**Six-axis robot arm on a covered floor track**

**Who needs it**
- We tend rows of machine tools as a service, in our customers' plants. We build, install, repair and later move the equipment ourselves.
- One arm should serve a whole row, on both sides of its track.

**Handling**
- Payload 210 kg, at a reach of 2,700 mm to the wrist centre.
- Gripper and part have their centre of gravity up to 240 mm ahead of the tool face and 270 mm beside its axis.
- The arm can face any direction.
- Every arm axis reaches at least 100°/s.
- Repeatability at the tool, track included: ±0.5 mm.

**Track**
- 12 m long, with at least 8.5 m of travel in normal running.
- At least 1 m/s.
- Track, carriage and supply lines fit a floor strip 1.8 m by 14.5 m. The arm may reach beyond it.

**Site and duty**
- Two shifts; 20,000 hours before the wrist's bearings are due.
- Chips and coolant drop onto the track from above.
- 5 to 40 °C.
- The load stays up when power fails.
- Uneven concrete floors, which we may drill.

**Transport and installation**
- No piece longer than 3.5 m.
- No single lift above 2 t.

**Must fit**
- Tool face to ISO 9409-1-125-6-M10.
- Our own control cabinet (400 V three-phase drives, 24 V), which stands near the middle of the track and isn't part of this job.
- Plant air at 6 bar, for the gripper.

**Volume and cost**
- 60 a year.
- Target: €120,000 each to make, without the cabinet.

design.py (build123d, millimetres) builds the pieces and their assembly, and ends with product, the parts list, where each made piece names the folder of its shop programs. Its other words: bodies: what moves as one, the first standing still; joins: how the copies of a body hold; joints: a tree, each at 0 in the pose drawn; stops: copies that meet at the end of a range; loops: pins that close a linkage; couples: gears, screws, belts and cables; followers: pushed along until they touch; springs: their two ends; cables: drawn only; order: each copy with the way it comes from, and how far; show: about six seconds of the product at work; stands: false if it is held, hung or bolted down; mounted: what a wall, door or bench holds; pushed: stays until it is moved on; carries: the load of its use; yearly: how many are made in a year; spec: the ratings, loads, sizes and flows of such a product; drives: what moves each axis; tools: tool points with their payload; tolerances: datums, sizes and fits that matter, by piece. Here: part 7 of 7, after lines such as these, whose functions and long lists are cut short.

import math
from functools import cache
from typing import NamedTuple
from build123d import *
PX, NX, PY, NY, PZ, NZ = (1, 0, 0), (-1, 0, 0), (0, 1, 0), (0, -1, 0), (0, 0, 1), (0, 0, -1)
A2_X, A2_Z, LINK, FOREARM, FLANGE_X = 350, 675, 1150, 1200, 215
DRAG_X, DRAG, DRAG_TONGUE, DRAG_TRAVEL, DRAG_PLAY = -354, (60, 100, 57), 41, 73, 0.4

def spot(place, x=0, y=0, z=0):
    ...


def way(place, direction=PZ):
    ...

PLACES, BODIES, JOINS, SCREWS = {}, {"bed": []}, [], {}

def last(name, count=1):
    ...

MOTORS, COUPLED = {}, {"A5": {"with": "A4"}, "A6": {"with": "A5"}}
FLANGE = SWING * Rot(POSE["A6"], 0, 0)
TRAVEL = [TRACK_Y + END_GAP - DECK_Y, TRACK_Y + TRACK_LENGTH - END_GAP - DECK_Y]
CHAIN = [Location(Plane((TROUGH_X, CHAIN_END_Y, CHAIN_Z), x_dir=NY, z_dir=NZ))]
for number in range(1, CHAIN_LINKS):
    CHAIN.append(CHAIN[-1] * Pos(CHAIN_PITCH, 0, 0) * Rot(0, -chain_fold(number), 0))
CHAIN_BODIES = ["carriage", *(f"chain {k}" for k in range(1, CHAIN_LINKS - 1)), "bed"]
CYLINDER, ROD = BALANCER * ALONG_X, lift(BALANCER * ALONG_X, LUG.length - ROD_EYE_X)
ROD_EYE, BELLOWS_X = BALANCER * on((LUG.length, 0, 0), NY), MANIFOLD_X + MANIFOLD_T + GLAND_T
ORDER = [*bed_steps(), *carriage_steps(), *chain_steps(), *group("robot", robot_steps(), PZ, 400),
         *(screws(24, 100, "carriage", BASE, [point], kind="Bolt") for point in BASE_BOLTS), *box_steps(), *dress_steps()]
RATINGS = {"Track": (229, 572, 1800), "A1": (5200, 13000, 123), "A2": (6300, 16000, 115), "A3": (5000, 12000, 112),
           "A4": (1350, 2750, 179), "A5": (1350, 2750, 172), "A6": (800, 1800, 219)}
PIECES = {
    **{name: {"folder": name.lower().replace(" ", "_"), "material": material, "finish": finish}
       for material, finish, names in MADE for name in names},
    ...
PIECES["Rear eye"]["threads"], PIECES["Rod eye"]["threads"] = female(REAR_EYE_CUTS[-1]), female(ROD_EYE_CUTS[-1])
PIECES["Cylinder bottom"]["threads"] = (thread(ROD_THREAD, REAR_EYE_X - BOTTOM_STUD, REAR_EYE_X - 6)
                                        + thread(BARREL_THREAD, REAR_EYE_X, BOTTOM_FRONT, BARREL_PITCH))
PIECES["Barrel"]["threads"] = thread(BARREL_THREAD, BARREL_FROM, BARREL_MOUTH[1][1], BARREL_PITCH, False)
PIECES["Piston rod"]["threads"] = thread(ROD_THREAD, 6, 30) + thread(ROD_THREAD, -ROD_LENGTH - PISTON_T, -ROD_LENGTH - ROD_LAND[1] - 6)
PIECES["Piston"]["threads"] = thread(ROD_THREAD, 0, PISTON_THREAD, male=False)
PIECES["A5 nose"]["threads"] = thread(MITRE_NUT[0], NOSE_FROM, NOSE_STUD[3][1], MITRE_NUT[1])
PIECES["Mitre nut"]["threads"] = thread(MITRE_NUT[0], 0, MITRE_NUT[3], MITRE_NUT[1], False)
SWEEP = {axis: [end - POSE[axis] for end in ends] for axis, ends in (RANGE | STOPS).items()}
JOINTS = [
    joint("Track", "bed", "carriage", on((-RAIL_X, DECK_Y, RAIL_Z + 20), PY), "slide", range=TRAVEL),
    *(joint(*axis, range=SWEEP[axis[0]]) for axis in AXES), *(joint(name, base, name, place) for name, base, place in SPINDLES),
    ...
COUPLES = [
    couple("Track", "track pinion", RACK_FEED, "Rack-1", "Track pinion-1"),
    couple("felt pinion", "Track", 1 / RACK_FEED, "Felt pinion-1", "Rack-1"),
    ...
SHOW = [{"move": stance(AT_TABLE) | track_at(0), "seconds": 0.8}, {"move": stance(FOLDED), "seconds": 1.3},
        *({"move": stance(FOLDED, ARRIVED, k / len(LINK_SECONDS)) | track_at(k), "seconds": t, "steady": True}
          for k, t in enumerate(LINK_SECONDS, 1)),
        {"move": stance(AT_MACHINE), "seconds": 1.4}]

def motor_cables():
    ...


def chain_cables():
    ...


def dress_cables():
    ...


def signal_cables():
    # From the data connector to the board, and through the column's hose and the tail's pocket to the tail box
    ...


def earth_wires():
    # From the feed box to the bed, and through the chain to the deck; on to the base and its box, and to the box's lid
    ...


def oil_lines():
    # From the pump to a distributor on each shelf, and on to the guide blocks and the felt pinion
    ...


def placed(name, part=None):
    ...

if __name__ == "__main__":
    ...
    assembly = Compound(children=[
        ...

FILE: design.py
        *placed("Cap screw M20x70"),  # Cap screw M20x70
        *placed("Button screw M5x10"),  # Button screw M5x10
        *placed("Button screw M6x12"),  # Button screw M6x12
        *placed("Button screw M6x16"),  # Button screw M6x16
        *placed("Button screw M8x16"),  # Button screw M8x16
    ])

product = {
    "name": "Six-axis robot on a covered floor track",
    "yearly": 60,
    "pieces": PIECES,
    "bodies": BODIES,
    "joins": JOINS,
    "joints": JOINTS,
    "couples": COUPLES,
    "loops": [{"between": ["rod", "link arm"], "at": spot(ROD_EYE), "axis": way(ROD_EYE)},
              {"between": [CHAIN_BODIES[1], "carriage"], "at": spot(CHAIN[1]), "axis": way(CHAIN[1], PY)}],

    "stops": [{"joint": "Track", "at": TRAVEL[0], "between": ["Striker-2", "End buffer-1"]},
              {"joint": "Track", "at": TRAVEL[1], "between": ["Striker-4", "End buffer-3"]},
              *({"joint": "drag stop", "at": s * DRAG_TRAVEL, "between": ["Drag stop-1", f"Stop buffer-{k}"]} for k, s in ((1, -1), (2, 1))),
              *({"joint": axis, "at": SWEEP[axis][end], "between": ["Link arm-1", f"Joint buffer-{k}"]}
                for axis, end, k in (("A2", 1, 1), ("A2", 0, 2), ("A3", 0, 3), ("A3", 1, 4))),
              *({"joint": "A5", "at": end, "between": ["Swing frame-1", f"Wrist buffer-{k}"]} for k, end in enumerate(SWEEP["A5"], 1))],
    "followers": [{"joint": "drag stop", "between": ["Drag stop-1", "Stop cam-1"], "pushed": True}],
    # The bellows only stretches with the rod, and exerts no force worth naming
    "springs": [{"copy": "Bellows-1", "from": ["cylinder", spot(CYLINDER, z=BELLOWS_X)], "to": ["rod", spot(ROD)]}],
    "drives": [{"joint": "track pinion" if axis == "Track" else axis, "by": MOTORS[axis], "rated": rated, "peak": peak, "speed": speed,
                "brake": True, **COUPLED.get(axis, {})} for axis, (rated, peak, speed) in RATINGS.items()],
    "tools": [{"on": "Tool flange-1", "at": spot(FLANGE, FLANGE_X), "payload_kg": 210}],
    # Rails, all by way of the feed box from the cabinet, which is left out:
    #   servo, 400 V from seven fused amplifiers: 25 A, 64 A peak to Track and A1 to A3 (1.2 Nm/A, 4 x 6 mm2), and 9 A, 20 A peak
    #     to A4 to A6 (0.9 Nm/A, 4 x 2.5 mm2). The cores are insulated for 90 C, and bear 30 and 17 A bundled in chain and hose at 40 C.
    #     The arm's six pass the motor connector in three cables, the track's comes straight from the chain
    #   brakes, 24 V 8 A from the amplifiers' brake outputs: a pair in each motor cable; they hold when unpowered
    #   thermal switches: a second pair in each motor cable, which cuts its amplifier
    #   logic, 24 V 3 A: resolver board and tail box through the data connector; I/O box, valve island and lubricator by their own leads
    #   earth, 16 mm2, to bed, deck, base and box; the motor cables' earth cores reach the links
    # The seven resolvers reach J1 to J7 of the resolver board, and its bus leaves by J8. Both limit switches reach the cabinet's
    # safety input, where the two-channel stop buttons and the cell's gates cut the amplifiers and drop the brakes.
    "cables": [*motor_cables(), *chain_cables(), *dress_cables(), *signal_cables(), *earth_wires(), *oil_lines()],
    # These dowel holes are reamed through both pieces once they are screwed together
    "tolerances": {"together": [["Stop cam", "A1 reducer case"], ["Base", "A1 reducer carrier"], ["Link arm", "A2 reducer carrier"],
                                ["Link arm", "A3 reducer carrier"], ["Tool flange", "A6 reducer carrier"], ["Deck", "Cheek"], ["Stop housing", "Base"]]},
    "order": ORDER,
    "show": SHOW,
    "stands": False,  # it is anchored: the arm's stopping moment, 49 kNm, is more than the 33 kNm that its weight holds down
    "mounted": [copy for name in ("Floor anchor", "Sleeper") for copy in last(name, len(PLACES[name]))],
    "carries": [{"on": ["Tool flange-1"], "newtons": 2060}],
    "spec": {"grams": 5600000, "mates": [["Tool flange-1", "PCD 125"]]},  # 1070 kg of arm; the track's mass is an estimate
}
